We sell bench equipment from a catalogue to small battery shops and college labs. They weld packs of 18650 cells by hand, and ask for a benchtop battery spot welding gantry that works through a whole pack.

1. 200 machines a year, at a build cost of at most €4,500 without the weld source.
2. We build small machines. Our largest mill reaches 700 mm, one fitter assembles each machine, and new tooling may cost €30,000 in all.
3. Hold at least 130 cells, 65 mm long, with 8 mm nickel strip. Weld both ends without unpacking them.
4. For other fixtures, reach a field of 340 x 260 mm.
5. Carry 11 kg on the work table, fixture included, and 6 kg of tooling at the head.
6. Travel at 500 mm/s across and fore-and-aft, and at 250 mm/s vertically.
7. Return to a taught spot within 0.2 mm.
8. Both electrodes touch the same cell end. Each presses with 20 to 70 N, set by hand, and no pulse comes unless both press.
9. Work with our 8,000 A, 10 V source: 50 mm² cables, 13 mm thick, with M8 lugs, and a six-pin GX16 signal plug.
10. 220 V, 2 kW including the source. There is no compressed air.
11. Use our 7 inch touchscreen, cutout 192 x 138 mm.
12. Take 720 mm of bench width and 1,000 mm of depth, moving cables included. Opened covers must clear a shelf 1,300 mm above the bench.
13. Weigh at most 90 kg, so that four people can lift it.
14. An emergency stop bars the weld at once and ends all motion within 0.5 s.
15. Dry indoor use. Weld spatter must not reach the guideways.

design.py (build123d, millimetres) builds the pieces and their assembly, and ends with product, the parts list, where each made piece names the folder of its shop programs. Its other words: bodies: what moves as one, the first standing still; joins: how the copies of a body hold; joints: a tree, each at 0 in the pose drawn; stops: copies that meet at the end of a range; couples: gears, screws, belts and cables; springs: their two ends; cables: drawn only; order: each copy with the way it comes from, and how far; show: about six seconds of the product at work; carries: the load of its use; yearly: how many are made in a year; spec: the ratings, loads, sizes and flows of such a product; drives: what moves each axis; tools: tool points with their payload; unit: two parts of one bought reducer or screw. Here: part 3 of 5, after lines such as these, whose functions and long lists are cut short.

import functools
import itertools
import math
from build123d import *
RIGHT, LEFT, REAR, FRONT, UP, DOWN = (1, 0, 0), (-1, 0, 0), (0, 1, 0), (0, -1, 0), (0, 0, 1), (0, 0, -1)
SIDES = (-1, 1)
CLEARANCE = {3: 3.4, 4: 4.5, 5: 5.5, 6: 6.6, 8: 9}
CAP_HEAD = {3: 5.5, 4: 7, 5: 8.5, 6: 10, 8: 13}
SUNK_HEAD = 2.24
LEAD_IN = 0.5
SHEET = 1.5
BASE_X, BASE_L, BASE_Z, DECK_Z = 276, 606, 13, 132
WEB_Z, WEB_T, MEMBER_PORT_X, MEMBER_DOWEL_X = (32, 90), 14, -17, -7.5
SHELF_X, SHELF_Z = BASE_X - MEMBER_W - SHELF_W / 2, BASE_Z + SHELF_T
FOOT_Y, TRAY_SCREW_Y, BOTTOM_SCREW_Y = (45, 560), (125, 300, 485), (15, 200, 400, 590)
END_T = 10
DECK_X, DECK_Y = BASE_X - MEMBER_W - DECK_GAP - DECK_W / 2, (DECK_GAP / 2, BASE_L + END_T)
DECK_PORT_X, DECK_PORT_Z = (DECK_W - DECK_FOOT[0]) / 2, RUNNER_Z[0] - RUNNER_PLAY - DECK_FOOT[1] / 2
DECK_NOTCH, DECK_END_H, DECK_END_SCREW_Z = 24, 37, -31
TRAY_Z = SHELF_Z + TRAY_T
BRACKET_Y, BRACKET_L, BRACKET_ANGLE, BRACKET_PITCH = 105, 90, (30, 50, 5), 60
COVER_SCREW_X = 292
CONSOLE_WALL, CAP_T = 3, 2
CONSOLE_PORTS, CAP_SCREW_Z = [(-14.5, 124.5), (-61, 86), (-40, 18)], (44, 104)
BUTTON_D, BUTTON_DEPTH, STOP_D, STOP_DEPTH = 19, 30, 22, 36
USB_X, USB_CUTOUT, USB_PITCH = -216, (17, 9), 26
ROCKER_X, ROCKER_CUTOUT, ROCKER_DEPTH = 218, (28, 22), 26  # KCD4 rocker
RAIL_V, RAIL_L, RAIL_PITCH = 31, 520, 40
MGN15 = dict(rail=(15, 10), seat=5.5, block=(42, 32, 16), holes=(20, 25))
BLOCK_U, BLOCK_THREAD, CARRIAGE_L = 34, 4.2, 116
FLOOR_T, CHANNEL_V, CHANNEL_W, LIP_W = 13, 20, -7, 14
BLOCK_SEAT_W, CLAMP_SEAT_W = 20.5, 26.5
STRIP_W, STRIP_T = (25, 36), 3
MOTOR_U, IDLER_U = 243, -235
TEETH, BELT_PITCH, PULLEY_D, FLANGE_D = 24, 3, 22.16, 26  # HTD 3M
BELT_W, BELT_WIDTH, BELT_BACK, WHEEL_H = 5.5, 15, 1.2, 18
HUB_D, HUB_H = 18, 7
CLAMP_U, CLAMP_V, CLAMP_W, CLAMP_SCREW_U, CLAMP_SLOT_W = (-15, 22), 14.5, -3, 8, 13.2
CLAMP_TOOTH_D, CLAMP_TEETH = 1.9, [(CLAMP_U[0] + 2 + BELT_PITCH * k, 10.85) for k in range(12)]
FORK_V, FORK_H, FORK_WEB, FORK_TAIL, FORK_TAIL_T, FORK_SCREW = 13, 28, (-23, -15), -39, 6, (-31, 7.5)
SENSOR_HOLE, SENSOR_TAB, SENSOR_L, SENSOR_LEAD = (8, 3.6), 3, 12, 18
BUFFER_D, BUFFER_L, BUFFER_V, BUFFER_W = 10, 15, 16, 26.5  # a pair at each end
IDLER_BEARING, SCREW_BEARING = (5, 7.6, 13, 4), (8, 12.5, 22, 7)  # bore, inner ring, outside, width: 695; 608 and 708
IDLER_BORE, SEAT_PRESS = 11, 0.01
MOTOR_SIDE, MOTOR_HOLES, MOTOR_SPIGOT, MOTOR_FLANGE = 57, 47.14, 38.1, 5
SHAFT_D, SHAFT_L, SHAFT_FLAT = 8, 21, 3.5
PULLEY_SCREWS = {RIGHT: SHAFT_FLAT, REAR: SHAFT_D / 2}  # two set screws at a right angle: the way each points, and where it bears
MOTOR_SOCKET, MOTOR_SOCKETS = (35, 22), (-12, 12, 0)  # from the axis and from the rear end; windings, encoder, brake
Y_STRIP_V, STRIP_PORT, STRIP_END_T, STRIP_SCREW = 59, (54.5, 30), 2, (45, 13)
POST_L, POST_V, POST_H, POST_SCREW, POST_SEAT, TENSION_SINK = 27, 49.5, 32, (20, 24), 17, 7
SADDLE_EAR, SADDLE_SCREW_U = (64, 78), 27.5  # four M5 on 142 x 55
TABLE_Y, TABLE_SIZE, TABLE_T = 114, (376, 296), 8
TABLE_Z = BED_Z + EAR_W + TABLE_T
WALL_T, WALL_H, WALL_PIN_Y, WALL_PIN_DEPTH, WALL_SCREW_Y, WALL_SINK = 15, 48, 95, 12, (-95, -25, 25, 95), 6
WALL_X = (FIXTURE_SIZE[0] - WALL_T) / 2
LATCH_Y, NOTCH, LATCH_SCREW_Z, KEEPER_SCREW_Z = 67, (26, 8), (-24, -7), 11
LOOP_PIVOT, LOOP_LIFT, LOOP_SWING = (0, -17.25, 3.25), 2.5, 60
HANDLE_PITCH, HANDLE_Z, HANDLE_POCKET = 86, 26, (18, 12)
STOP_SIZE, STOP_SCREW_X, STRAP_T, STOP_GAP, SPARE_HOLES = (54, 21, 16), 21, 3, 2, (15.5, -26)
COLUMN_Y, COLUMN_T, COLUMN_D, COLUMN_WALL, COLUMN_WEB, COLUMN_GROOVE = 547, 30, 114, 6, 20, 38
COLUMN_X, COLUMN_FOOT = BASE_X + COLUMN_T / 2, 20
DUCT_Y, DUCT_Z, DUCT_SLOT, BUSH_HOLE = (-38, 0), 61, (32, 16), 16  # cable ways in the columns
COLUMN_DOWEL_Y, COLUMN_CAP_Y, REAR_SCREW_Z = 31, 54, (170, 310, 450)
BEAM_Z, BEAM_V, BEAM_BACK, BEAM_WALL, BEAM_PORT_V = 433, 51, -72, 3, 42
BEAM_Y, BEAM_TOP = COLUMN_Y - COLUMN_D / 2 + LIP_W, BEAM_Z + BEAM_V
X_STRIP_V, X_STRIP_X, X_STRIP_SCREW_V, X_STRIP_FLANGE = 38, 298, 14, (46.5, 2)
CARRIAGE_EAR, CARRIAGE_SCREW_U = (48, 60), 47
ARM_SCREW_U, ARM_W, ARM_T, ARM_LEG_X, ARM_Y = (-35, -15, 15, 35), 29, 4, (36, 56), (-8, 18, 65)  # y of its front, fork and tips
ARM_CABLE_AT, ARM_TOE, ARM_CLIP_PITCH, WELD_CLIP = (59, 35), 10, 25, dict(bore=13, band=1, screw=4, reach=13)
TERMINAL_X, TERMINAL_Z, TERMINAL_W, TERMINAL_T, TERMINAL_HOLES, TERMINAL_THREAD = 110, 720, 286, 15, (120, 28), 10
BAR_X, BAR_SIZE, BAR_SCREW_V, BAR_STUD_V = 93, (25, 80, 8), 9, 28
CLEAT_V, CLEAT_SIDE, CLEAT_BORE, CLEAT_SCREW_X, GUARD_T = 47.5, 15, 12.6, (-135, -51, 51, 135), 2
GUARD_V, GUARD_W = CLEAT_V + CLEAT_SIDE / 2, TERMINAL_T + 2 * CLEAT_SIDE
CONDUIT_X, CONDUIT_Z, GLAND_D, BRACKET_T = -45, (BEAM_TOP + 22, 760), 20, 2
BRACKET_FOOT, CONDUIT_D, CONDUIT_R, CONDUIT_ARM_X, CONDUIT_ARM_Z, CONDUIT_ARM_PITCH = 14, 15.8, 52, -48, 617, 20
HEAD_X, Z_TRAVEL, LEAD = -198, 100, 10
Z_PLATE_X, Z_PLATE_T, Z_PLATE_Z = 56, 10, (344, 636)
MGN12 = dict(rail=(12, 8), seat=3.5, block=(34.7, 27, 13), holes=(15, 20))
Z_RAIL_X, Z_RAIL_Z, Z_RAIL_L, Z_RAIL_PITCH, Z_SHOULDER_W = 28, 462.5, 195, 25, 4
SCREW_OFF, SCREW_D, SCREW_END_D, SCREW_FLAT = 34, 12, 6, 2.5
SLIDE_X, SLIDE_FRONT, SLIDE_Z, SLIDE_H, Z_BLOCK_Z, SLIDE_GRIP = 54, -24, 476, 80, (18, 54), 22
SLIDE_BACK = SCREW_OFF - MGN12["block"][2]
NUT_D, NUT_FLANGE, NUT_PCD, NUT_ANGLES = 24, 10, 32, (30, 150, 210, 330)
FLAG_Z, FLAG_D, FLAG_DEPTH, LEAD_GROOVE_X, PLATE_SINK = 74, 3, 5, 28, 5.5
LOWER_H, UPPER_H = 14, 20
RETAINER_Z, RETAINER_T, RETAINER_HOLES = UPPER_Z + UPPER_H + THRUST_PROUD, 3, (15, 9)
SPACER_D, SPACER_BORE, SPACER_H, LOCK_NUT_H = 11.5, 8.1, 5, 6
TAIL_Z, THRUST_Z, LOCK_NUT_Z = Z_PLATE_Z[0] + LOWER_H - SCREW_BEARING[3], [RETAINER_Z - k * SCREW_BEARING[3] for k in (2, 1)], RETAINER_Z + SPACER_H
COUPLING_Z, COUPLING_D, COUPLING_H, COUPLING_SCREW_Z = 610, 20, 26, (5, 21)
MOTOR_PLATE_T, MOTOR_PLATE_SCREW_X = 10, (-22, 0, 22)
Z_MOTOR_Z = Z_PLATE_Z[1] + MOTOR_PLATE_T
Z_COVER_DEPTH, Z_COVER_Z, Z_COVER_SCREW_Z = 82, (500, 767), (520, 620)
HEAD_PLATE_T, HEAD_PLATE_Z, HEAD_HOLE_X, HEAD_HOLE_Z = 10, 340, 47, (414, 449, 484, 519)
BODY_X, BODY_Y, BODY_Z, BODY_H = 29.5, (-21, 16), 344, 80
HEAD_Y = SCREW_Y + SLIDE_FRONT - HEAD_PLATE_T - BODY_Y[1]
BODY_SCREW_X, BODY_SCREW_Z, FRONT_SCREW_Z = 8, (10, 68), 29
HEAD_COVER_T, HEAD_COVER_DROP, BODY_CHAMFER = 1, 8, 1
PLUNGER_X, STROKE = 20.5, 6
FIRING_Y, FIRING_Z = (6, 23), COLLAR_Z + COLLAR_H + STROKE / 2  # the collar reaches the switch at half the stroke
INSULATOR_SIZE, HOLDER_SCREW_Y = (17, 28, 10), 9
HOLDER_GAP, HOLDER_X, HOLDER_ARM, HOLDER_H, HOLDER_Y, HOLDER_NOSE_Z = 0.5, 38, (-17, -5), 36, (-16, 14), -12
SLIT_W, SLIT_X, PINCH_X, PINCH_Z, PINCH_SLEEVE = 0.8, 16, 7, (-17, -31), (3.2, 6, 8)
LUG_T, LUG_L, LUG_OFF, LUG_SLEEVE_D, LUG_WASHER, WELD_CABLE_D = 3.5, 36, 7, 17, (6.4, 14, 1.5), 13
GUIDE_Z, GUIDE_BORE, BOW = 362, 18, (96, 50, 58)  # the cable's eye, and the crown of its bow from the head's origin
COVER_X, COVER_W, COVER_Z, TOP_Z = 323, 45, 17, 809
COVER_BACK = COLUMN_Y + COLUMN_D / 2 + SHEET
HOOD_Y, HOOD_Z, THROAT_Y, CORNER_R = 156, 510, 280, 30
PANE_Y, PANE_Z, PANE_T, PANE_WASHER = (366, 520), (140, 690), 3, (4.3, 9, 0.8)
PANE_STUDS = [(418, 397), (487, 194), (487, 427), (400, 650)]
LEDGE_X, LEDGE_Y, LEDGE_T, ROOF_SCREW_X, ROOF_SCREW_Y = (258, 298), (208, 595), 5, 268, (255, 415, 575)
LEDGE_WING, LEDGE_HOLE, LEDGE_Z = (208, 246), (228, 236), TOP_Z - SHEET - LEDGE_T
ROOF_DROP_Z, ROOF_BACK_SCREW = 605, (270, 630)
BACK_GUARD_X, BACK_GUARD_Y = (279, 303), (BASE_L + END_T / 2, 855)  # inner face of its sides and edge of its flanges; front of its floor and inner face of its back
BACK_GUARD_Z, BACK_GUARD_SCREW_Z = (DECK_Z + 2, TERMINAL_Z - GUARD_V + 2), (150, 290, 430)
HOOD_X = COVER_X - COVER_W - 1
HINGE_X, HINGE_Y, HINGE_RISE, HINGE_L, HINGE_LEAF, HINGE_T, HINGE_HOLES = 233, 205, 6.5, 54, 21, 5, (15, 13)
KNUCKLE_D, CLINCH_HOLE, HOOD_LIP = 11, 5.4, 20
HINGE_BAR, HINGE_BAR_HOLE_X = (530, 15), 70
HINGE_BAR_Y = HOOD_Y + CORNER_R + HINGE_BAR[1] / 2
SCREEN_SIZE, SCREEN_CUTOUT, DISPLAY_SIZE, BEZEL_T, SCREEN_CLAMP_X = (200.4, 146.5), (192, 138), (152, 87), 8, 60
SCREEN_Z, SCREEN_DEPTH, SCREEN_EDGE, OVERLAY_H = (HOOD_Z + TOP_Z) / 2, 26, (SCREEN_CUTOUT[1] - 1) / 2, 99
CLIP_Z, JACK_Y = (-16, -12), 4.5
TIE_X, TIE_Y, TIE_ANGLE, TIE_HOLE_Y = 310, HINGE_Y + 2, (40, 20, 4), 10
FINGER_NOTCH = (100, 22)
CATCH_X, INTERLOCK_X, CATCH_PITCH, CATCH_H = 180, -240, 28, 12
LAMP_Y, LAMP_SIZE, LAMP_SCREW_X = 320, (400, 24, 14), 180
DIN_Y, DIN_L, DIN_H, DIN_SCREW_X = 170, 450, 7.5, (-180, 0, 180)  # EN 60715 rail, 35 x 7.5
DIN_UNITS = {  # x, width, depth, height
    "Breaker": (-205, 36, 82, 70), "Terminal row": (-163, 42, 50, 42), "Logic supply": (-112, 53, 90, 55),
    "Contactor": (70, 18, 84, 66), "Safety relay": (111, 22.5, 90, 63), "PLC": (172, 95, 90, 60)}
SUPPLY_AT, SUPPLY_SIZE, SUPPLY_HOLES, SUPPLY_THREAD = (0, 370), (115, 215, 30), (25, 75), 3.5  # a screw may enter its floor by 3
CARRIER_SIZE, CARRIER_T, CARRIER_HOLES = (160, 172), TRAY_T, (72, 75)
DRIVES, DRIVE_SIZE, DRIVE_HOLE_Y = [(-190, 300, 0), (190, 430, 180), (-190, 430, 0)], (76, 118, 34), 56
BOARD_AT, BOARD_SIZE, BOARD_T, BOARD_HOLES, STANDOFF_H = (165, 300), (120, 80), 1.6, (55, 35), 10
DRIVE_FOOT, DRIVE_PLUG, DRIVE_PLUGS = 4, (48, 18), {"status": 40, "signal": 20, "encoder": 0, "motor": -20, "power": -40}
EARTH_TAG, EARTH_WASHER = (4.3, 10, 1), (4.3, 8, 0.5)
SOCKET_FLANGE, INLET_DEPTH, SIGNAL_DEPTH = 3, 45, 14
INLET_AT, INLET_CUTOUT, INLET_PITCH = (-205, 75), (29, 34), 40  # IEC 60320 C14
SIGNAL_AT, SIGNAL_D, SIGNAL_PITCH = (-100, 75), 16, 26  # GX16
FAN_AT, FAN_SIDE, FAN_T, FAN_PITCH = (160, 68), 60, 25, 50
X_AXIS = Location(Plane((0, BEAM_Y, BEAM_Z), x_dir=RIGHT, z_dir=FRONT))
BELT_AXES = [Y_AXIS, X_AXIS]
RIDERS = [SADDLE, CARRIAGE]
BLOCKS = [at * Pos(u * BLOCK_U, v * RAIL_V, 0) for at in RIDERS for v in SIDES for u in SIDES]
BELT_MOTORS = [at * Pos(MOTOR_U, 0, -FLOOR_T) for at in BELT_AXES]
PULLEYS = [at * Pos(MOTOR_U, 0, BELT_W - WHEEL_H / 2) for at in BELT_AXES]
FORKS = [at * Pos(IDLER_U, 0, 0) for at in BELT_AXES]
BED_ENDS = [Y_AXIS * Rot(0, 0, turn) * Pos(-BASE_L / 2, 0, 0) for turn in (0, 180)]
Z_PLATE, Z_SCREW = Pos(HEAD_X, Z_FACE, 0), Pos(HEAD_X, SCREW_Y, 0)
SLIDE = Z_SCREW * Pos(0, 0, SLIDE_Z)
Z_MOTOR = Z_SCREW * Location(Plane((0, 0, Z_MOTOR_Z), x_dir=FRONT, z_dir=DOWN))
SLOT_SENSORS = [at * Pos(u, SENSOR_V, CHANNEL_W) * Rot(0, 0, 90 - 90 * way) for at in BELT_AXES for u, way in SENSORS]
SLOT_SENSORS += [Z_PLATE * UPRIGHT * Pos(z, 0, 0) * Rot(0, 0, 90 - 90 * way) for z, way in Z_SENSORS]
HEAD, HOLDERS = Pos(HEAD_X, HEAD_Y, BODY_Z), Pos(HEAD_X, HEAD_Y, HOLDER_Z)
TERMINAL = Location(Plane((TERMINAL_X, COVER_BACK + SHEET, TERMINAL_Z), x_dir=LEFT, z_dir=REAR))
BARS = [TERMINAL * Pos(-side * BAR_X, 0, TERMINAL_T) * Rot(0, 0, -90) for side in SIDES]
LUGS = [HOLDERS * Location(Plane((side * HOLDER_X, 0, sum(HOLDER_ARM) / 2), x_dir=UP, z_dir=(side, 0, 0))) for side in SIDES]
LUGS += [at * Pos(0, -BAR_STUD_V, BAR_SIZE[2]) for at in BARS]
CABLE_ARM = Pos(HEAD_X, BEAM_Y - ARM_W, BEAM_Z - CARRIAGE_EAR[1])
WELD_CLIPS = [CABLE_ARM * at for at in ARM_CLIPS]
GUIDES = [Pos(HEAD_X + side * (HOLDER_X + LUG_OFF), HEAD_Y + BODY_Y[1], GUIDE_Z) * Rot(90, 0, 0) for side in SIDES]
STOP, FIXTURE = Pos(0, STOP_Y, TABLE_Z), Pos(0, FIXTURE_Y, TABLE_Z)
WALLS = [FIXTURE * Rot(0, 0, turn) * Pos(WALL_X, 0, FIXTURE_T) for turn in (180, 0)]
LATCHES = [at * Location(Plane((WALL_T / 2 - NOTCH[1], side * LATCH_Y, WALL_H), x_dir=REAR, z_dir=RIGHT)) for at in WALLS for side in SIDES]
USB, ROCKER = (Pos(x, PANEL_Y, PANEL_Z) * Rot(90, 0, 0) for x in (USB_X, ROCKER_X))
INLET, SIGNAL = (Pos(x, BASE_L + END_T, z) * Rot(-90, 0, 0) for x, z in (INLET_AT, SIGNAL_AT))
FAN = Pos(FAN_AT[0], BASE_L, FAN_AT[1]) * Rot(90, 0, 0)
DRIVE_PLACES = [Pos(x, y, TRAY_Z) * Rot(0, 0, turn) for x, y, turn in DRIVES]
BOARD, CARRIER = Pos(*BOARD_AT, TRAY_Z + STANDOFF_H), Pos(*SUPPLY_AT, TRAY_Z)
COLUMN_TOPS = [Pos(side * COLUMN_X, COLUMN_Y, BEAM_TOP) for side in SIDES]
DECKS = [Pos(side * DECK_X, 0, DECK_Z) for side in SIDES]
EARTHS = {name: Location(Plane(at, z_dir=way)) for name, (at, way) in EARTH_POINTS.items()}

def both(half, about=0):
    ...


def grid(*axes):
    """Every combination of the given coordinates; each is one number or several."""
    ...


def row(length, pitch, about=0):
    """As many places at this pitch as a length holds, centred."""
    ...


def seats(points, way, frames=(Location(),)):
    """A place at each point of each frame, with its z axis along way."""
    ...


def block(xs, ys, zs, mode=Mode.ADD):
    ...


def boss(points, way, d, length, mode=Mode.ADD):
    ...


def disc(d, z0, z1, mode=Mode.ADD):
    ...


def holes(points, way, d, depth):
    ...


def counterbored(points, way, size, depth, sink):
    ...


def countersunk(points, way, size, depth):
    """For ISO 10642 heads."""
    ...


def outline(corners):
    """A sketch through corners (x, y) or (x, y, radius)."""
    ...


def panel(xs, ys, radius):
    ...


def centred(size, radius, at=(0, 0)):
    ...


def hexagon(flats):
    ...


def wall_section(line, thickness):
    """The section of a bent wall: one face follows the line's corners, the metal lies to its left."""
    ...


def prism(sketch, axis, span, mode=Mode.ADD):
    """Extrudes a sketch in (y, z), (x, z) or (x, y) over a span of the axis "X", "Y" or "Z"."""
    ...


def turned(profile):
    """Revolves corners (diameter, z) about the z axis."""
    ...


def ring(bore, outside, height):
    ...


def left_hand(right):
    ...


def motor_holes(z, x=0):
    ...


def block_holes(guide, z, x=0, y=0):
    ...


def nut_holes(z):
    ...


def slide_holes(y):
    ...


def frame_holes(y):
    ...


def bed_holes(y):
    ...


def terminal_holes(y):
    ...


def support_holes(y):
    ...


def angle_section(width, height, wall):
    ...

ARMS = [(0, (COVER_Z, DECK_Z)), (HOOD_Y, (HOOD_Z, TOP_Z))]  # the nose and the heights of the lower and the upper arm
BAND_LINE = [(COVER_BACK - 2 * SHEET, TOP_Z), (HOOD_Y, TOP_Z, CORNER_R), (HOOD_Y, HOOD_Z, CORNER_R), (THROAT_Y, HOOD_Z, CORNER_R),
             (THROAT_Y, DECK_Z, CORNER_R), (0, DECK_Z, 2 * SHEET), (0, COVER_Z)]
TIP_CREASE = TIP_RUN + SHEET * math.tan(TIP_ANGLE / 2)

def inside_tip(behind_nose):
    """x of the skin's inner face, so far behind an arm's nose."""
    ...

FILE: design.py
@functools.cache
def make_right_band():
    """The cover's edge, bent from one strip and TIG welded to the skin."""
    with BuildPart() as part:
        prism(wall_section(BAND_LINE, SHEET), "X", (-COVER_W, -SHEET))
        for nose, (low, high) in ARMS:
            taper = outline([(inside_tip(-1), nose - 1), (0, nose - 1), (0, nose + TIP_CREASE), (-SHEET, nose + TIP_CREASE)])
            prism(taper, "Z", (low - 1, high + 1), Mode.SUBTRACT)
        holes(grid(COVER_SCREW_X - COVER_X, both(BRACKET_PITCH / 2, BRACKET_Y), DECK_Z), DOWN, CLEARANCE[4], SHEET)
        holes([(COVER_SCREW_X - COVER_X, TIE_Y + TIE_HOLE_Y, HOOD_Z)], UP, CLEARANCE[4], SHEET)
    return part.part


def make_left_band():
    return left_hand(make_right_band())


def make_cover_sole():
    """Closes the cover's lower edge."""
    back = BAND_LINE[0][0]
    with BuildPart() as part:
        prism(outline([(-COVER_W, SHEET), (inside_tip(SHEET), SHEET), (-SHEET, TIP_CREASE), (-SHEET, back), (-COVER_W, back)]), "Z", both(SHEET / 2))
    return part.part


def make_roof_ledge():
    """Welded under the band: it carries the roof, and its wing a hinge."""
    (inner, outer), (front, back), (wing_x, wing_y), top = LEDGE_X, LEDGE_Y, LEDGE_WING, LEDGE_T / 2
    with BuildPart() as part:
        prism(outline([(wing_x, front, 2), (outer, front, 2), (outer, back, 2), (inner, back, 2), (inner, wing_y, 10), (wing_x, wing_y, 5)]), "Z", both(top))
        holes(grid(ROOF_SCREW_X, ROOF_SCREW_Y, top) + hinge_holes(1, top)[2:] + [(*LEDGE_HOLE, top)], DOWN, 4, LEDGE_T)
    return part.part


def make_window():
    with BuildPart() as part:
        prism(panel(PANE_Y, PANE_Z, 3), "X", both(PANE_T / 2))
        holes([(-PANE_T / 2, y, z) for y, z in PANE_STUDS], RIGHT, 6.6, PANE_T)  # room for the studs' flanges and for the acrylic to grow
    return part.part


def hinge_holes(side, z):
    """On the roof's side (1) or the hood's (-1)."""
    return grid([x for at in both(HINGE_X) for x in both(HINGE_HOLES[0], at)], HINGE_Y + side * HINGE_HOLES[1], z)


def make_roof():
    back = COVER_BACK + SHEET
    with BuildPart() as part:
        prism(wall_section([(back, ROOF_DROP_Z), (back, TOP_Z, 2 * SHEET), (HINGE_Y + 1, TOP_Z)], SHEET), "X", both(HOOD_X))
        holes(grid(both(ROOF_SCREW_X), ROOF_SCREW_Y, TOP_Z) + grid(both(LAMP_SCREW_X), LAMP_Y, TOP_Z), DOWN, CLEARANCE[4], SHEET)
        holes(grid(both(ROOF_BACK_SCREW[0]), back, ROOF_BACK_SCREW[1]) + terminal_holes(back), FRONT, CLEARANCE[4], SHEET)
        holes(hinge_holes(1, TOP_Z), DOWN, CLEARANCE[4], SHEET)
    return part.part


def make_back_guard():
    """Keeps hands out behind the covers, outside the weld cables' loops. Its corners are welded, its lid fits round the
    terminals' box, and the deck panels slide out under its floor."""
    (x, rim), (front, back), (low, high) = BACK_GUARD_X, BACK_GUARD_Y, BACK_GUARD_Z
    half = [(-rim, COVER_BACK), (-x, COVER_BACK, 2 * SHEET), (-x, back, SHEET)]
    side, end, radius = x + SHEET / 2, back + SHEET / 2, 1.5 * SHEET
    with BuildPart() as part:
        prism(wall_section(half + [(-u, y, *r) for u, y, *r in half[::-1]], SHEET), "Z", (low, high))
        for edge, z in ((front, low), (COVER_BACK + SHEET + 1, high - SHEET)):  # floor and lid
            prism(outline([(-side, edge), (side, edge), (side, end, radius), (-side, end, radius)]), "Z", (z, z + SHEET))
        block(both(TERMINAL_W / 2 + 2 * GUARD_T + 1, TERMINAL_X), (COVER_BACK, COVER_BACK + SHEET + GUARD_W + GUARD_T + 1), (high - 2 * SHEET, high + 1), Mode.SUBTRACT)
        holes(grid(both(COLUMN_X), COVER_BACK, BACK_GUARD_SCREW_Z), REAR, CLEARANCE[4], SHEET)
        holes(grid(both(COLUMN_X), COVER_BACK, REAR_SCREW_Z), REAR, 10, SHEET)  # room for the heads of the covers' screws
    return part.part


def make_hood():
    line = [(HINGE_Y - 1, TOP_Z), (HOOD_Y, TOP_Z, CORNER_R), (HOOD_Y, HOOD_Z, CORNER_R), (HINGE_Y, HOOD_Z, 2 * SHEET), (HINGE_Y, HOOD_Z + HOOD_LIP)]
    with BuildPart() as part:
        prism(wall_section(line, SHEET), "X", both(HOOD_X))
        prism(centred(SCREEN_CUTOUT, 1, (0, SCREEN_Z)), "Y", (HOOD_Y, HOOD_Y + SHEET), Mode.SUBTRACT)  # 7 inch panel cutout
        holes(hinge_holes(-1, TOP_Z), DOWN, CLEARANCE[4], SHEET)
    return part.part


def make_hinge_bar():
    """Flat bar, welded under the hood's top: it spreads the hinges' torque along the sheet."""
    with BuildPart() as part:
        block(both(HINGE_BAR[0] / 2), both(HINGE_BAR[1] / 2, HINGE_BAR_Y), (0, LEDGE_T))
        holes(hinge_holes(-1, 0) + grid(both(HINGE_BAR_HOLE_X), HINGE_BAR_Y, 0), UP, 4, LEDGE_T)
    return part.part


def finger_notch():
    return centred((FINGER_NOTCH[0], 2 * FINGER_NOTCH[1]), 9, (0, TIE_ANGLE[0]))


def make_tie_rail():
    """Stock angle between the covers' upper arms; it carries the hood's catches and switch, and its notch lets fingers behind the hood's lip."""
    catches = [x for at in (*both(CATCH_X), -INTERLOCK_X) for x in both(CATCH_PITCH / 2, at)]
    with BuildPart() as part:
        prism(angle_section(*TIE_ANGLE), "X", both(TIE_X))
        extrude(finger_notch(), amount=TIE_ANGLE[2], mode=Mode.SUBTRACT)
        holes(grid(both(COVER_SCREW_X), TIE_ANGLE[0] - TIE_HOLE_Y, 0), UP, 4, TIE_ANGLE[2])
        holes(grid(catches, TIE_ANGLE[0] - TIE_HOLE_Y, 0), UP, 3, TIE_ANGLE[2])
    return part.part


# ---------------------------------------------------------------- bought: fasteners and motion parts

@functools.cache
def make_screw(standard):
    kind, size = standard.split()
    d, length = (int(n) for n in size[1:].split("x"))
    shank = [(0, -length), (0.78 * d, -length), (d, 0.11 * d - length)]
    head, top, key = {
        "ISO4762": ([(d, 0), (CAP_HEAD[d], 0), (CAP_HEAD[d], 0.9 * d), (0.9 * CAP_HEAD[d], d)], d, 0.8 * d),
        "ISO7380": ([(d, 0), (1.9 * d, 0), (1.9 * d, 0.1 * d), (1.6 * d, 0.35 * d), (0.9 * d, 0.55 * d)], 0.55 * d, 0.63 * d),
        "ISO10642": ([(d, (1 - SUNK_HEAD) * d / 2), (SUNK_HEAD * d, 0)], 0, 0.63 * d),
        "ISO4026": ([(d, 0)], 0, 0.5 * d),
        "ISO4017": ([(d, 0)], 0, 1.75 * d)}[kind]
    with BuildPart() as part:
        turned([*shank, *head, (0, top)])
        if kind == "ISO4017":
            prism(hexagon(key), "Z", (0, 0.7 * d))
        else:
            prism(hexagon(key), "Z", (top - 0.4 * d, top), Mode.SUBTRACT)
    return part.part


def make_dowel(d, length):
    with BuildPart() as part:
        disc(d, 0, length)
        chamfer(part.edges().filter_by(GeomType.CIRCLE), d / 10)
    return part.part


def make_nut(thread, flats, height):
    with BuildPart() as part:
        extrude(hexagon(flats), amount=height)
        disc(thread, 0, height, Mode.SUBTRACT)
    return part.part


def make_dome_nut():
    with BuildPart() as part:
        extrude(hexagon(7), amount=3.2)
        turned([(0, 3), (6.6, 3), (6.6, 8, 3.2), (0, 8)])
        disc(4, 0, 4.8, Mode.SUBTRACT)
    return part.part


def make_clinch_nut():
    with BuildPart() as part:
        turned([(4, -0.9), (CLINCH_HOLE, -0.9), (CLINCH_HOLE, 0), (7.9, 0), (7.9, 2), (4, 2)])
    return part.part


def make_weld_stud():
    with BuildPart() as part:
        turned([(0, 0), (5.5, 0), (5.5, 1), (4, 1), (4, 8), (0, 8)])
    return part.part


def make_standoff():
    with BuildPart() as part:
        extrude(hexagon(5.5), amount=STANDOFF_H)
        disc(3, -6, 0)
        disc(3, STANDOFF_H - 7, STANDOFF_H, Mode.SUBTRACT)
    return part.part


def make_foot():
    height = BASE_Z - SHEET
    with BuildPart() as part:
        turned([(0, 0), (24, 0, 2), (27, height), (8, height), (8, SHELF_Z - 1), (0, SHELF_Z - 1)])
    return part.part


def make_buffer():
    with BuildPart() as part:
        turned([(0, -6), (4, -6), (4, 0), (BUFFER_D, 0), (BUFFER_D - 1, BUFFER_L, 1), (0, BUFFER_L)])
    return part.part


def rail_section(guide, play=0):
    width, height = guide["rail"]
    half = [(width / 2 + play, 0), (width / 2 + play, height - 4), (width / 2 - 1 + play, height - 2.7), (width / 2 + play, height - 1.4), (width / 2 + play, height + play)]
    return outline(half + [(-v, w) for v, w in half[::-1]])


def make_rail(guide, length, pitch):
    height = guide["rail"][1]
    with BuildPart() as part:
        prism(rail_section(guide), "X", both(length / 2))
        counterbored(grid(row(length, pitch), 0, height), DOWN, 3, height, height - guide["seat"])
    return part.part


def make_guide_block(guide):
    length, width, height = guide["block"]
    with BuildPart() as part:
        block(both(length / 2 - 6), both(width / 2), (height / 4, height))
        block(both(length / 2), both(width / 2 - 0.5), (height / 4, height - 0.5))  # ball returns and wipers
        prism(rail_section(guide, 0.02), "X", both(length), Mode.SUBTRACT)
        holes(block_holes(guide, height), DOWN, 3, BLOCK_THREAD)
    return part.part


def make_motor(length, sockets):
    """NEMA 23 case with its encoder cap and keyed sockets; its face lies on z = 0."""
    with BuildPart() as part:
        with BuildSketch():
            RectangleRounded(MOTOR_SIDE, MOTOR_SIDE, 4)
        extrude(amount=-length)
        with BuildSketch(Plane.XY.offset(-MOTOR_FLANGE)), GridLocations(MOTOR_SIDE, MOTOR_SIDE, 2, 2):
            RectangleRounded(20, 20, 4)
        extrude(amount=-length, mode=Mode.SUBTRACT)
        disc(MOTOR_SPIGOT, 0, 1.6)
        holes(motor_holes(0), DOWN, 5, MOTOR_FLANGE)
        disc(SHAFT_D + 0.06, -20, 2, Mode.SUBTRACT)
        for y in sockets:
            block((-MOTOR_SOCKET[0], -MOTOR_SIDE / 2), both(5, y), both(6, MOTOR_SOCKET[1] - length))
    return part.part


def make_motor_shaft():
    with BuildPart() as part:
        disc(SHAFT_D, -20, SHAFT_L)
        chamfer(part.edges().sort_by(Axis.Z)[-1], LEAD_IN)
        block((SHAFT_FLAT, SHAFT_D), both(SHAFT_D), (2.5, SHAFT_L), Mode.SUBTRACT)
    return part.part


def tooth_gaps():
    with BuildSketch() as gaps, PolarLocations(PULLEY_D / 2 - 0.25, TEETH):
        Circle(CLAMP_TOOTH_D / 2)
    return gaps.sketch


def make_idler():
    seat, width = IDLER_BEARING[2] - SEAT_PRESS, IDLER_BEARING[3]
    half = [(IDLER_BORE, width), (seat, width), (seat, 0.3), (seat + 0.6, 0), (FLANGE_D, 0), (FLANGE_D, 1), (PULLEY_D, 1)]
    with BuildPart() as part:
        turned(half + [(d, WHEEL_H - z) for d, z in half[::-1]])
        prism(tooth_gaps(), "Z", (1, WHEEL_H - 1), Mode.SUBTRACT)
    return part.part


def make_pulley():
    with BuildPart() as part:
        turned([(SHAFT_D, -HUB_H), (HUB_D, -HUB_H), (HUB_D, 0), (FLANGE_D, 0), (FLANGE_D, 1), (PULLEY_D, 1),
                (PULLEY_D, WHEEL_H - 1), (FLANGE_D, WHEEL_H - 1), (FLANGE_D, WHEEL_H), (SHAFT_D, WHEEL_H)])
        prism(tooth_gaps(), "Z", (1, WHEEL_H - 1), Mode.SUBTRACT)
        for way in PULLEY_SCREWS:
            holes([(0, 0, -HUB_H / 2)], way, 4, HUB_D)
    return part.part


def make_belt():
    # An open-ended belt whose ends meet in the clamp, drawn closed and without its teeth
    with BuildPart() as part:
        with BuildSketch(Plane.XY.offset(BELT_W)), Locations(((MOTOR_U + IDLER_U) / 2, 0)):
            SlotCenterToCenter(MOTOR_U - IDLER_U, PULLEY_D + 2 * BELT_BACK)
            SlotCenterToCenter(MOTOR_U - IDLER_U, PULLEY_D, mode=Mode.SUBTRACT)
        extrude(amount=BELT_WIDTH / 2, both=True)
    return part.part


def make_inner_ring(bearing):
    return ring(bearing[0], bearing[1], bearing[3])


def make_outer_ring(bearing):
    return ring(*bearing[1:])


def make_ball_screw():
    journal = SCREW_BEARING[0]
    low, high, end = Z_PLATE_Z[0] + LOWER_H, THRUST_Z[0], LOCK_NUT_Z + LOCK_NUT_H + 2
    with BuildPart() as part:
        turned([(0, low - 9), (journal - 1, low - 9), (journal, low - 8.5), (journal, low), (SCREW_D, low), (SCREW_D, high), (journal, high),
                (journal, end), (SCREW_END_D, end), (SCREW_END_D, COUPLING_Z + 11), (0, COUPLING_Z + 11)])
        block(both(SCREW_END_D), (-SCREW_END_D, -SCREW_FLAT), (COUPLING_Z, Z_MOTOR_Z), Mode.SUBTRACT)
    return part.part


def make_ball_nut():
    with BuildPart() as part:
        with BuildSketch():
            Circle(20)
            Rectangle(40, 30, mode=Mode.INTERSECT)
        extrude(amount=NUT_FLANGE)
        disc(NUT_D, -30, 0)
        disc(SCREW_D + 0.1, -30, NUT_FLANGE, Mode.SUBTRACT)
        holes(nut_holes(0), UP, CLEARANCE[4], NUT_FLANGE)
    return part.part


def make_coupling():
    waist = both(2, COUPLING_H / 2)
    with BuildPart() as part:
        turned([(SCREW_END_D, 0), (COUPLING_D, 0), (COUPLING_D, waist[0]), (COUPLING_D - 2, waist[0]), (COUPLING_D - 2, waist[1]), (COUPLING_D, waist[1]),
                (COUPLING_D, COUPLING_H), (SHAFT_D, COUPLING_H), (SHAFT_D, COUPLING_H / 2), (SCREW_END_D, COUPLING_H / 2)])
        holes(grid(0, 0, COUPLING_SCREW_Z), FRONT, 4, COUPLING_D)
    return part.part


# ---------------------------------------------------------------- bought: hardware

def make_handle():
    half = [(0, 50), (12, 50, 4), (40, 36, 4)], [(31, 29, 2), (8, 37, 3), (0, 37)]
    with BuildPart() as part:
        extrude(outline([*half[0], *[(x, -y, *r) for x, y, *r in half[0][::-1] + half[1][::-1]], *half[1]]), amount=9, both=True)
        chamfer(part.edges().filter_by(Plane.XY).filter_by(lambda e: e.center().X > 1), 1.2)
        holes(grid(0, both(HANDLE_PITCH / 2), 0), RIGHT, 5, 12)
        for y in both(HANDLE_PITCH / 2 + 3):  # a pocket in each leg
            prism(centred(HANDLE_POCKET, 2, (y, 0)), "X", (14, 40), Mode.SUBTRACT)
    return part.part


def make_latch():
    """Base and lever of a toggle latch, shut past centre. y = 0 is the seam between wall and lid."""
    with BuildPart() as part:
        extrude(panel(both(6), (-30, -2), 2), amount=1)
        for x in both(4.5):
            block(both(0.5, x), (-19, -11), (1, 6))
        prism(outline([(-5, -11), (-5, -19), (-4, -24), (-6, -36, 3), (6, -36, 3), (4, -24), (5, -19), (5, -11)]), "Z", (6, 7.2))
        block(both(6), (LOOP_PIVOT[1] - 0.8, LOOP_PIVOT[1] + 0.8 + LOOP_LIFT), both(0.8, LOOP_PIVOT[2]), Mode.SUBTRACT)
        holes(grid(0, LATCH_SCREW_Z, 0), UP, CLEARANCE[3], 8)
        holes([(0, LATCH_SCREW_Z[0], 5)], UP, 6, 3)
    return part.part


def make_latch_loop():
    _, low, z = LOOP_PIVOT
    with BuildPart() as part:
        with BuildSketch(Plane.YZ), Locations((low, z)):
            Circle(0.75)
        sweep(path=(Pos(0, 0, z) * panel(both(6.75), (low, 5.75), 1.5)).wire())
    return part.part


def make_keeper():
    with BuildPart() as part:
        extrude(panel(both(5), (3.5, 15), 3), amount=1)
        prism(outline([(3.5, 0), (5, 0), (5, 4), (7, 4), (7, 5.2), (3.5, 5.2, 1)]), "X", both(3))
        holes([(0, KEEPER_SCREW_Z, 0)], UP, CLEARANCE[3], 1)
    return part.part


def make_hinge_leaf(side):
    """Friction hinge: the roof's leaf (1) has the outer knuckles and the pin, the hood's (-1) the middle one."""
    third = HINGE_L / 4
    knuckles = [both(third)] if side < 0 else [(-HINGE_L / 2, -third), (third, HINGE_L / 2)]
    with BuildPart() as part:
        extrude(panel(both(HINGE_L / 2), sorted((side * 7, side * HINGE_LEAF)), 2), amount=HINGE_T)
        for start, end in knuckles:
            boss([(start, 0, HINGE_RISE)], RIGHT, KNUCKLE_D, end - start)
            block((start, end), (0, side * 9), (1.5, HINGE_T))
        boss([(-third, 0, HINGE_RISE)], RIGHT, 5, 2 * third, Mode.SUBTRACT if side < 0 else Mode.ADD)
        if side > 0:
            boss([(-HINGE_L / 2, 0, HINGE_RISE)], LEFT, 7, 1)  # friction adjuster
        countersunk(grid(both(HINGE_HOLES[0]), side * HINGE_HOLES[1], HINGE_T), DOWN, 4, HINGE_T)
    return part.part


def make_catch(gap=0):
    """Magnetic catch; with a gap, the hood's safety switch in the same case."""
    with BuildPart() as part:
        extrude(panel(both(19), (HINGE_Y - TIE_Y - TIE_HOLE_Y + gap, 6), 1), amount=CATCH_H)
        holes(grid(both(CATCH_PITCH / 2), 0, 0), UP, CLEARANCE[3], CATCH_H)
    return part.part


def make_cable_guide():
    """A nylon eye on a post: it takes the cable's side pull and lets it slide."""
    with BuildPart() as part:
        disc(8, 0, 9)
        boss([(0, -3, BODY_Y[1])], REAR, GUIDE_BORE + 4, 6)
        holes([(0, -5, BODY_Y[1])], REAR, GUIDE_BORE, 10)
        disc(3, 0, 6.5, Mode.SUBTRACT)
    return part.part

def make_p_clip(bore, band, screw, reach):
    half = screw + 1
    eye = [(-half, reach, bore / 2 + band)]
    with BuildPart() as part:
        block(both(half), (-half, reach), (0, 2 * band))
        boss(eye, RIGHT, bore + 2 * band, 2 * half)
        holes(eye, RIGHT, bore, 2 * half)
        disc(CLEARANCE[screw], 0, 2 * band, Mode.SUBTRACT)
    return part.part


def make_lug():
    with BuildPart() as part:
        prism(panel((-7, 13), both(8), 3), "Z", (0, LUG_T))
        prism(outline([(9, 0), (14, 0), (18, LUG_OFF - 4), (18, LUG_OFF + 4), (9, LUG_T)]), "Y", both(4.5))
        boss([(16, 0, LUG_OFF)], RIGHT, LUG_SLEEVE_D, LUG_L - 16)
        disc(CLEARANCE[6], 0, LUG_T, Mode.SUBTRACT)
    return part.part


def make_gland():
    with BuildPart() as part:
        turned([(13, -10), (GLAND_D, -10), (GLAND_D, 0), (25, 0), (25, 24, 2), (CONDUIT_D + 0.5, 24), (CONDUIT_D + 0.5, 6), (13, 6)])
        extrude(hexagon(26) - hexagon(20), amount=6)
    return part.part


def make_snap_bush(wall):
    with BuildPart() as part:
        turned([(13.6, -4), (BUSH_HOLE - 0.8, -4), (BUSH_HOLE + 0.8, 0), (BUSH_HOLE - 0.1, 0), (BUSH_HOLE - 0.1, wall), (19, wall), (19, wall + 1.6), (13.6, wall + 1.6, 1)])
        for size in ((1, 20), (20, 1)):
            block(both(size[0] / 2), both(size[1] / 2), (-4, wall), Mode.SUBTRACT)
    return part.part


# ---------------------------------------------------------------- bought: electrics; panel devices have the panel's face on z = 0

def make_screen():
    with BuildPart() as part:
        extrude(centred(SCREEN_SIZE, 3), amount=BEZEL_T)
        chamfer(part.edges().group_by(Axis.Z)[-1], 1.2)
        block(both(SCREEN_SIZE[0] / 2), both(OVERLAY_H / 2), (BEZEL_T - 0.3, BEZEL_T), Mode.SUBTRACT)  # the touch overlay lies between two trims
        extrude(centred([side - 1 for side in SCREEN_CUTOUT], 3), amount=-SCREEN_DEPTH)
        prism(centred(DISPLAY_SIZE, 0.5), "Z", (BEZEL_T - 2, BEZEL_T), Mode.SUBTRACT)
        for x, y in grid(both(SCREEN_CLAMP_X), both(SCREEN_EDGE)):
            block(both(4, x), both(3, y), CLIP_Z, Mode.SUBTRACT)
    return part.part


def make_display():
    with BuildPart() as part:
        prism(centred(DISPLAY_SIZE, 0.5), "Z", (BEZEL_T - 2, BEZEL_T - 0.3))
    return part.part


def make_screen_clamp():
    """Hooks into the screen's case; its jack screw bears on the back of the hood."""
    with BuildPart() as part:
        block(both(3.9), (-2.9, 9), CLIP_Z)
        holes([(0, JACK_Y, CLIP_Z[0])], UP, 4, CLIP_Z[1] - CLIP_Z[0])
    return part.part


def make_button():
    with BuildPart() as part:
        turned([(0, -BUTTON_DEPTH), (16, -BUTTON_DEPTH), (16, -16), (BUTTON_D, -16), (BUTTON_D, 0), (22, 0), (22, 0.6), (19, 2), (14, 2), (14, -4.5), (0, -4.5)])
    return part.part


def make_button_cap():
    with BuildPart() as part:
        turned([(0, -3), (13.9, -3), (13.9, 2, 0.5), (0, 2)])
    return part.part


def make_stop_switch():
    with BuildPart() as part:
        turned([(0, -STOP_DEPTH), (20, -STOP_DEPTH), (20, -14), (STOP_D, -14), (STOP_D, 0), (26, 0), (26, 9, 1), (14, 9), (14, 0), (0, 0)])
    return part.part


def make_mushroom():
    with BuildPart() as part:
        turned([(0, 4), (13.9, 4), (13.9, 13), (30, 13, 1), (30, 22, 3), (14, 24, 20), (0, 24)])
    return part.part


def make_rocker_switch():
    width, height = (side - 0.2 for side in ROCKER_CUTOUT)
    with BuildPart() as part:
        extrude(centred((33, 26), 1), amount=2)
        extrude(centred((width, height), 1.6), amount=-ROCKER_DEPTH)
        for side in SIDES:  # snap wings
            x = side * width / 2
            prism(outline([(x, -CONSOLE_WALL), (x + side * 0.6, -CONSOLE_WALL), (x, -12)]), "Y", both(4))
            block((x - side, x - 2 * side), both(6), (-14, 0), Mode.SUBTRACT)
        block(both(11), both(9), (-5, 2), Mode.SUBTRACT)
    return part.part


def make_rocker():
    with BuildPart() as part:
        prism(outline([(-10, -1), (10, -1), (10, 6.5, 0.5), (0, 3.5, 10), (-10, 3, 0.5)]), "Y", both(8.97))
    return part.part


def make_usb_socket():
    """Panel-mount USB type A, 12.5 x 5.1 mouth."""
    with BuildPart() as part:
        prism(centred((USB_PITCH + 9, 12), 5), "Z", (-CONSOLE_WALL - 7, -CONSOLE_WALL))
        prism(centred([side - 0.4 for side in USB_CUTOUT], 1.6), "Z", (-ROCKER_DEPTH, 0))
        block(both(6.25), both(2.55), (-9, 0), Mode.SUBTRACT)
        block(both(5.5), (0.3, 2.1), (-9, -0.5))
        holes(grid(both(USB_PITCH / 2), 0, -CONSOLE_WALL), DOWN, 3, 7)
    return part.part


def make_mains_inlet():
    """IEC 60320 C14 with filter and fuse."""
    with BuildPart() as part:
        extrude(centred((INLET_PITCH + 9, INLET_CUTOUT[1] + 3), 5), amount=SOCKET_FLANGE)
        extrude(centred([side - 0.6 for side in INLET_CUTOUT], 3.5), amount=-INLET_DEPTH)
        prism(outline([(-12, -4), (12, -4), (12, 7), (7, 12), (-7, 12), (-12, 7)]), "Z", (-14, SOCKET_FLANGE), Mode.SUBTRACT)
        for x, y in ((-7, 2), (0, 6), (7, 2)):
            block(both(1, x), both(2, y), (-14, 0))
        holes(grid(both(INLET_PITCH / 2), 0, 0), UP, CLEARANCE[3], SOCKET_FLANGE)
    return part.part


def make_signal_socket():
    with BuildPart() as part:
        extrude(centred((SIGNAL_PITCH + 8, 20), 8), amount=SOCKET_FLANGE)
        disc(SIGNAL_D, -SIGNAL_DEPTH, 11)
        disc(12.5, 1, 11, Mode.SUBTRACT)
        with PolarLocations(3.8, 6):
            Cylinder(0.6, 16)
        holes(grid(both(SIGNAL_PITCH / 2), 0, 0), UP, CLEARANCE[3], SOCKET_FLANGE)
    return part.part


def make_fan():
    with BuildPart() as part:
        extrude(centred((FAN_SIDE, FAN_SIDE), 4), amount=FAN_T)
        disc(FAN_SIDE - 3, 0, FAN_T, Mode.SUBTRACT)
        disc(26, 0, FAN_T - 2)
        with Locations((0, 0, FAN_T / 2)), PolarLocations(20.5, 7):
            Box(17, 1.2, 18, rotation=(35, 0, 0))
        holes(grid(both(FAN_PITCH / 2), both(FAN_PITCH / 2), 0), UP, CLEARANCE[4], FAN_T)
    return part.part


def make_din_rail():
    half = [(13.5, 0), (13.5, DIN_H - 1), (17.5, DIN_H - 1)]
    with BuildPart() as part:
        prism(wall_section([(-y, z) for y, z in half[::-1]] + half, 1), "X", both(DIN_L / 2))
        holes(grid(DIN_SCREW_X, 0, 0), UP, CLEARANCE[4], 1)
    return part.part


def make_din_unit(name):
    """A modular case that snaps on the rail, with a row of screw terminals on each shoulder."""
    _, width, depth, height = DIN_UNITS[name]
    shoulder, nose = 0.7 * height, 0.3 * depth
    half = [(17.55, 0), (17.55, -1.05), (17, -1.05), (17.8, -4), (19, -4), (19, 10), (20, 10), (20, 0), (depth / 2, 0), (depth / 2, shoulder), (nose, shoulder), (nose, height)]
    with BuildPart() as part:
        prism(outline(half + [(-y, z) for y, z in half[::-1]]), "X", both(width / 2))
        holes(grid(row(width - 8, 9), both(0.4 * depth), shoulder), DOWN, 5, 4)
    return part.part


def make_motor_supply():
    width, length, height = SUPPLY_SIZE
    with BuildPart() as part:
        block(both(width / 2), both(length / 2), (0, height))
        block(both(width / 2 - 8), (-length / 2, 14 - length / 2), (height - 10, height), Mode.SUBTRACT)
        boss(grid(row(85, 9.5), 7 - length / 2, height - 10), UP, 6, 2)  # terminals
        holes([(15, 55, height)], DOWN, 56, 2)  # fan
        holes(grid(*map(both, SUPPLY_HOLES), 0), UP, 4, SUPPLY_THREAD)
    return part.part


def make_stepper_drive():
    width, length, height = DRIVE_SIZE
    with BuildPart() as part:
        block(both(width / 2), both(length / 2), (0, DRIVE_FOOT))
        block(both(width / 2), both(length / 2 - 9), (0, height))
        for y in DRIVE_PLUGS.values():
            block((width / 2, DRIVE_PLUG[0]), both(8, y), both(7, DRIVE_PLUG[1]))
        holes(grid(0, both(DRIVE_HOLE_Y), 0), UP, CLEARANCE[3], DRIVE_FOOT)
    return part.part


def make_slot_sensor():
    with BuildPart() as part:
        block(both(3), both(6.7), (0, 12))
        block(both(3), both(3), (4, 12), Mode.SUBTRACT)
        block((3, SENSOR_L), both(6.7), (0, SENSOR_TAB))
        holes(grid(SENSOR_HOLE[0], both(SENSOR_HOLE[1]), 0), UP, 3.2, SENSOR_TAB)
    return part.part


def make_firing_switch():
    with BuildPart() as part:
        disc(5, *FIRING_Y)
        prism(hexagon(8), "Z", (BODY_Y[1], BODY_Y[1] + 2.5))
    return part.part


def make_lamp():
    length, width, height = LAMP_SIZE
    with BuildPart() as part:
        prism(outline([(-width / 2, 0), (-width / 2, -height, 8), (width / 2, -height, 8), (width / 2, 0)]), "X", both(length / 2))
        holes(grid(both(LAMP_SCREW_X), 0, 0), DOWN, 4, 8)
    return part.part


# ---------------------------------------------------------------- screws: standard, and the seat of each head

def mirrored(points, way):
    """Seats on the left, then those given on the right."""
    return seats([(-x, y, z) for x, y, z in points], (-way[0], *way[1:])) + seats(points, way)


# Screws on what moves or turns, and the spring barrels, go in with threadlocker, which is not listed as a join
SCREWS = {
    "Frame screw": ("ISO4762 M6x20", seats(frame_holes(-END_T), FRONT) + seats(frame_holes(BASE_L + END_T), REAR)),
    "Bed screw": ("ISO10642 M5x20", seats(bed_holes(-END_T), FRONT) + seats(bed_holes(BASE_L + END_T), REAR)),
    "Deck screw": ("ISO7380 M4x10", seats(grid(both(DECK_PORT_X), DECK_Y[1] + CAP_T, DECK_PORT_Z), REAR, DECKS)),
    "Deck end screw": ("ISO7380 M4x10", seats(grid(both(DECK_PORT_X), DECK_Y[1] + CAP_T, DECK_END_SCREW_Z), REAR, DECKS)),
    "Bottom screw": ("ISO7380 M4x10", seats(grid(both(SHELF_X), BOTTOM_SCREW_Y, BASE_Z - SHEET), DOWN)),
    "Tray screw": ("ISO4762 M4x12", seats(grid(both(SHELF_X), TRAY_SCREW_Y, TRAY_Z), UP)),
    "Bracket screw": ("ISO4762 M6x16", mirrored(grid(BASE_X + BRACKET_ANGLE[2], both(BRACKET_PITCH / 2, BRACKET_Y), WEB_Z[1]), RIGHT)),
    "Port screw": ("ISO7380 M4x10", mirrored([(BASE_X, y, z) for y, z in CONSOLE_PORTS], RIGHT)),
    "Console screw": ("ISO7380 M4x10", mirrored(grid(BASE_X, -END_T / 2, CAP_SCREW_Z), RIGHT)),
    "USB screw": ("ISO7380 M3x8", seats(grid(both(USB_PITCH / 2), 0, 0), UP, [USB])),
    "Socket screw": ("ISO7380 M3x10", [at * Pos(x, 0, SOCKET_FLANGE) for at, pitch in ((INLET, INLET_PITCH), (SIGNAL, SIGNAL_PITCH)) for x in both(pitch / 2)]),
    "Fan screw": ("ISO4762 M4x35", seats(grid(both(FAN_PITCH / 2), both(FAN_PITCH / 2), FAN_T), UP, [FAN])),
    "DIN screw": ("ISO7380 M4x6", seats(grid(DIN_SCREW_X, DIN_Y, TRAY_Z + 1), UP)),
    "Earth screw": ("ISO4762 M4x6", seats([(0, 0, EARTH_TAG[2] + EARTH_WASHER[2])], UP, EARTHS.values())),
    "Supply screw": ("ISO10642 M4x8", seats(grid(*map(both, SUPPLY_HOLES), 0), DOWN, [CARRIER])),
    "Carrier screw": ("ISO4762 M4x10", seats(grid(*map(both, CARRIER_HOLES), CARRIER_T), UP, [CARRIER])),
    "Drive screw": ("ISO4762 M3x8", seats(grid(0, both(DRIVE_HOLE_Y), DRIVE_FOOT), UP, DRIVE_PLACES)),
    "Board screw": ("ISO4762 M3x6", seats(grid(*map(both, BOARD_HOLES), BOARD_T), UP, [BOARD])),
    "Rail screw": ("ISO4762 M3x12", seats(grid(row(RAIL_L, RAIL_PITCH), both(RAIL_V), MGN15["seat"]), UP, BELT_AXES)),
    "Block screw": ("ISO4762 M3x8", seats(block_holes(MGN15, BLOCK_SEAT_W), UP, BLOCKS)),
    "Clamp screw": ("ISO4762 M4x12", seats(grid(both(CLAMP_SCREW_U), 0, CLAMP_SEAT_W), UP, RIDERS)),
    "Motor screw": ("ISO4762 M4x12", seats(motor_holes(-MOTOR_FLANGE), DOWN, [*BELT_MOTORS, Z_MOTOR])),
    "Pulley screw": ("ISO4026 M4x5", [at * Location(Plane((0, 0, -HUB_H / 2), z_dir=way).offset(tip + 5)) for at in PULLEYS for way, tip in PULLEY_SCREWS.items()]),
    "Fork screw": ("ISO4762 M4x12", seats(grid(FORK_SCREW[0], both(FORK_SCREW[1]), CHANNEL_W + FORK_TAIL_T), UP, FORKS)),
    "Y tension screw": ("ISO4762 M4x45", seats([(TENSION_SINK, 0, BELT_W)], LEFT, BED_ENDS[:1])),
    "X tension screw": ("ISO4017 M4x55", seats([(-BASE_X - COLUMN_T, 0, BELT_W)], LEFT, [X_AXIS])),
    "Sensor screw": ("ISO7380 M3x8", seats(grid(SENSOR_HOLE[0], both(SENSOR_HOLE[1]), SENSOR_TAB), UP, SLOT_SENSORS)),
    "Post screw": ("ISO4762 M4x25", seats(grid(POST_SCREW[0], both(POST_SCREW[1]), POST_SEAT), UP, BED_ENDS)),
    "Strip end screw": ("ISO7380 M3x8", seats([at for v, w in (STRIP_SCREW, STRIP_PORT) for at in grid(-STRIP_END_T, both(v), w)], LEFT, BED_ENDS)),
    "Table screw": ("ISO10642 M5x16", seats(grid(both(sum(SADDLE_EAR) / 2), both(SADDLE_SCREW_U, TABLE_Y), TABLE_Z), UP)),
    "Strap screw": ("ISO10642 M3x25", seats(grid(both(STOP_SCREW_X), -STOP_SIZE[1] / 2, STOP_SIZE[2] + STRAP_T), UP, [STOP])),
    "Wall screw": ("ISO4762 M5x25", seats(grid(both(WALL_X), WALL_SCREW_Y, WALL_SINK), DOWN, [FIXTURE])),
    "Handle screw": ("ISO4762 M5x25", seats(grid(-WALL_T / 2, both(HANDLE_PITCH / 2), HANDLE_Z), LEFT, WALLS)),
    "Latch screw": ("ISO7380 M3x8", seats(grid(0, LATCH_SCREW_Z, 1), UP, LATCHES)),
    "Keeper screw": ("ISO7380 M3x8", seats([(0, KEEPER_SCREW_Z, 1)], UP, LATCHES)),
    "Column bolt": ("ISO4762 M8x45", mirrored(grid(BASE_X + COLUMN_T, both(COLUMN_WEB, COLUMN_Y), WEB_Z), RIGHT)),
    "Beam bolt": ("ISO4762 M6x45", mirrored(grid(BASE_X + COLUMN_T, both(COLUMN_WEB, COLUMN_Y), both(BEAM_PORT_V, BEAM_Z)), RIGHT)),
    "Column cap screw": ("ISO7380 M3x8", seats(grid(0, both(COLUMN_CAP_Y), CAP_T), UP, COLUMN_TOPS)),
    "X strip screw": ("ISO7380 M4x30", seats(grid(both(COLUMN_X), both(X_STRIP_SCREW_V), STRIP_W[1]), UP, [X_AXIS])),
    "Terminal screw": ("ISO7380 M4x10", seats(terminal_holes(COVER_BACK), FRONT)),
    "Cleat screw": ("ISO10642 M4x40", seats(grid(CLEAT_SCREW_X, both(CLEAT_V), GUARD_W), UP, [TERMINAL])),
    "Guard screw": ("ISO7380 M4x10", seats(grid(both(BAR_X), both(CLEAT_V), GUARD_W + GUARD_T), UP, [TERMINAL])),
    "Bar screw": ("ISO4762 M4x16", seats(grid(0, both(BAR_SCREW_V), BAR_SIZE[2]), UP, BARS)),
    "Lug screw": ("ISO7380 M6x12", seats([(0, 0, LUG_T + LUG_WASHER[2])], UP, LUGS)),
    "Conduit screw": ("ISO4762 M4x10", seats(grid(CONDUIT_X - BRACKET_FOOT, both(COLUMN_WEB, COLUMN_Y), BEAM_TOP + BRACKET_T), UP)),
    "Conduit arm screw": ("ISO4762 M4x10", seats(grid(CONDUIT_ARM_X + BRACKET_FOOT, Z_PLATE_T + BRACKET_T, both(CONDUIT_ARM_PITCH / 2, CONDUIT_ARM_Z)), REAR, [Z_PLATE])),
    "Cable arm screw": ("ISO7380 M4x10", seats(grid(ARM_SCREW_U, 0, -ARM_T), DOWN, [CABLE_ARM])),
    "Weld clip screw": ("ISO7380 M4x6", seats([(0, 0, 2 * WELD_CLIP["band"])], UP, WELD_CLIPS)),
    "Z plate screw": ("ISO4762 M5x12", seats(grid(both(CARRIAGE_SCREW_U), PLATE_SINK, both(sum(CARRIAGE_EAR) / 2, BEAM_Z)), FRONT, [Z_PLATE])),
    "Z rail screw": ("ISO4762 M3x10", seats(grid(both(Z_RAIL_X), -MGN12["seat"], row(Z_RAIL_L, Z_RAIL_PITCH, Z_RAIL_Z)), FRONT, [Z_PLATE])),
    "Support screw": ("ISO4762 M5x16", seats(support_holes(Z_PLATE_T - PLATE_SINK), REAR, [Z_PLATE])),
    "Retainer screw": ("ISO4762 M3x10", seats(grid(*map(both, RETAINER_HOLES), RETAINER_Z + RETAINER_T), UP, [Z_SCREW])),
    "Motor plate screw": ("ISO4762 M4x20", seats(grid(MOTOR_PLATE_SCREW_X, Z_PLATE_T / 2, Z_MOTOR_Z), UP, [Z_PLATE])),
    "Coupling screw": ("ISO4026 M4x6", seats([(0, -flat - 6, COUPLING_Z + z) for flat, z in zip((SCREW_FLAT, SHAFT_FLAT), COUPLING_SCREW_Z)], FRONT, [Z_SCREW])),
    "Ball nut screw": ("ISO7380 M4x16", seats(nut_holes(SLIDE_H + NUT_FLANGE), UP, [SLIDE])),
    "Slide screw": ("ISO4762 M3x25", seats(slide_holes(SLIDE_BACK - SLIDE_GRIP), FRONT, [SLIDE])),
    "Z cover screw": ("ISO7380 M3x8", [Z_PLATE * at for at in mirrored(grid(Z_PLATE_X + SHEET, Z_PLATE_T / 2, Z_COVER_SCREW_Z), RIGHT)]),
    "Head plate screw": ("ISO4762 M5x16", seats(grid(both(HEAD_HOLE_X, HEAD_X), HEAD_Y + BODY_Y[1] + PLATE_SINK, HEAD_HOLE_Z[2:]), FRONT)),
    "Body screw": ("ISO4762 M4x12", seats(grid(both(BODY_SCREW_X), BODY_Y[1] + HEAD_PLATE_T - PLATE_SINK, BODY_SCREW_Z), REAR, [HEAD])),
    "Guide screw": ("ISO4762 M3x10", seats([(0, 0, PLATE_SINK - HEAD_PLATE_T)], DOWN, GUIDES[:2])),
    "Head cover screw": ("ISO7380 M4x8", seats([(0, BODY_Y[0] - HEAD_COVER_T, FRONT_SCREW_Z)], FRONT, [HEAD])),
    "Holder screw": ("ISO4762 M4x25", seats(grid(both(PLUNGER_X), both(HOLDER_SCREW_Y), HOLDER_ARM[0]), DOWN, [HOLDERS])),
    "Pinch screw": ("ISO4762 M3x20", seats(grid(both(PINCH_X), HOLDER_Y[0] - PINCH_SLEEVE[2], PINCH_Z), FRONT, [HOLDERS])),
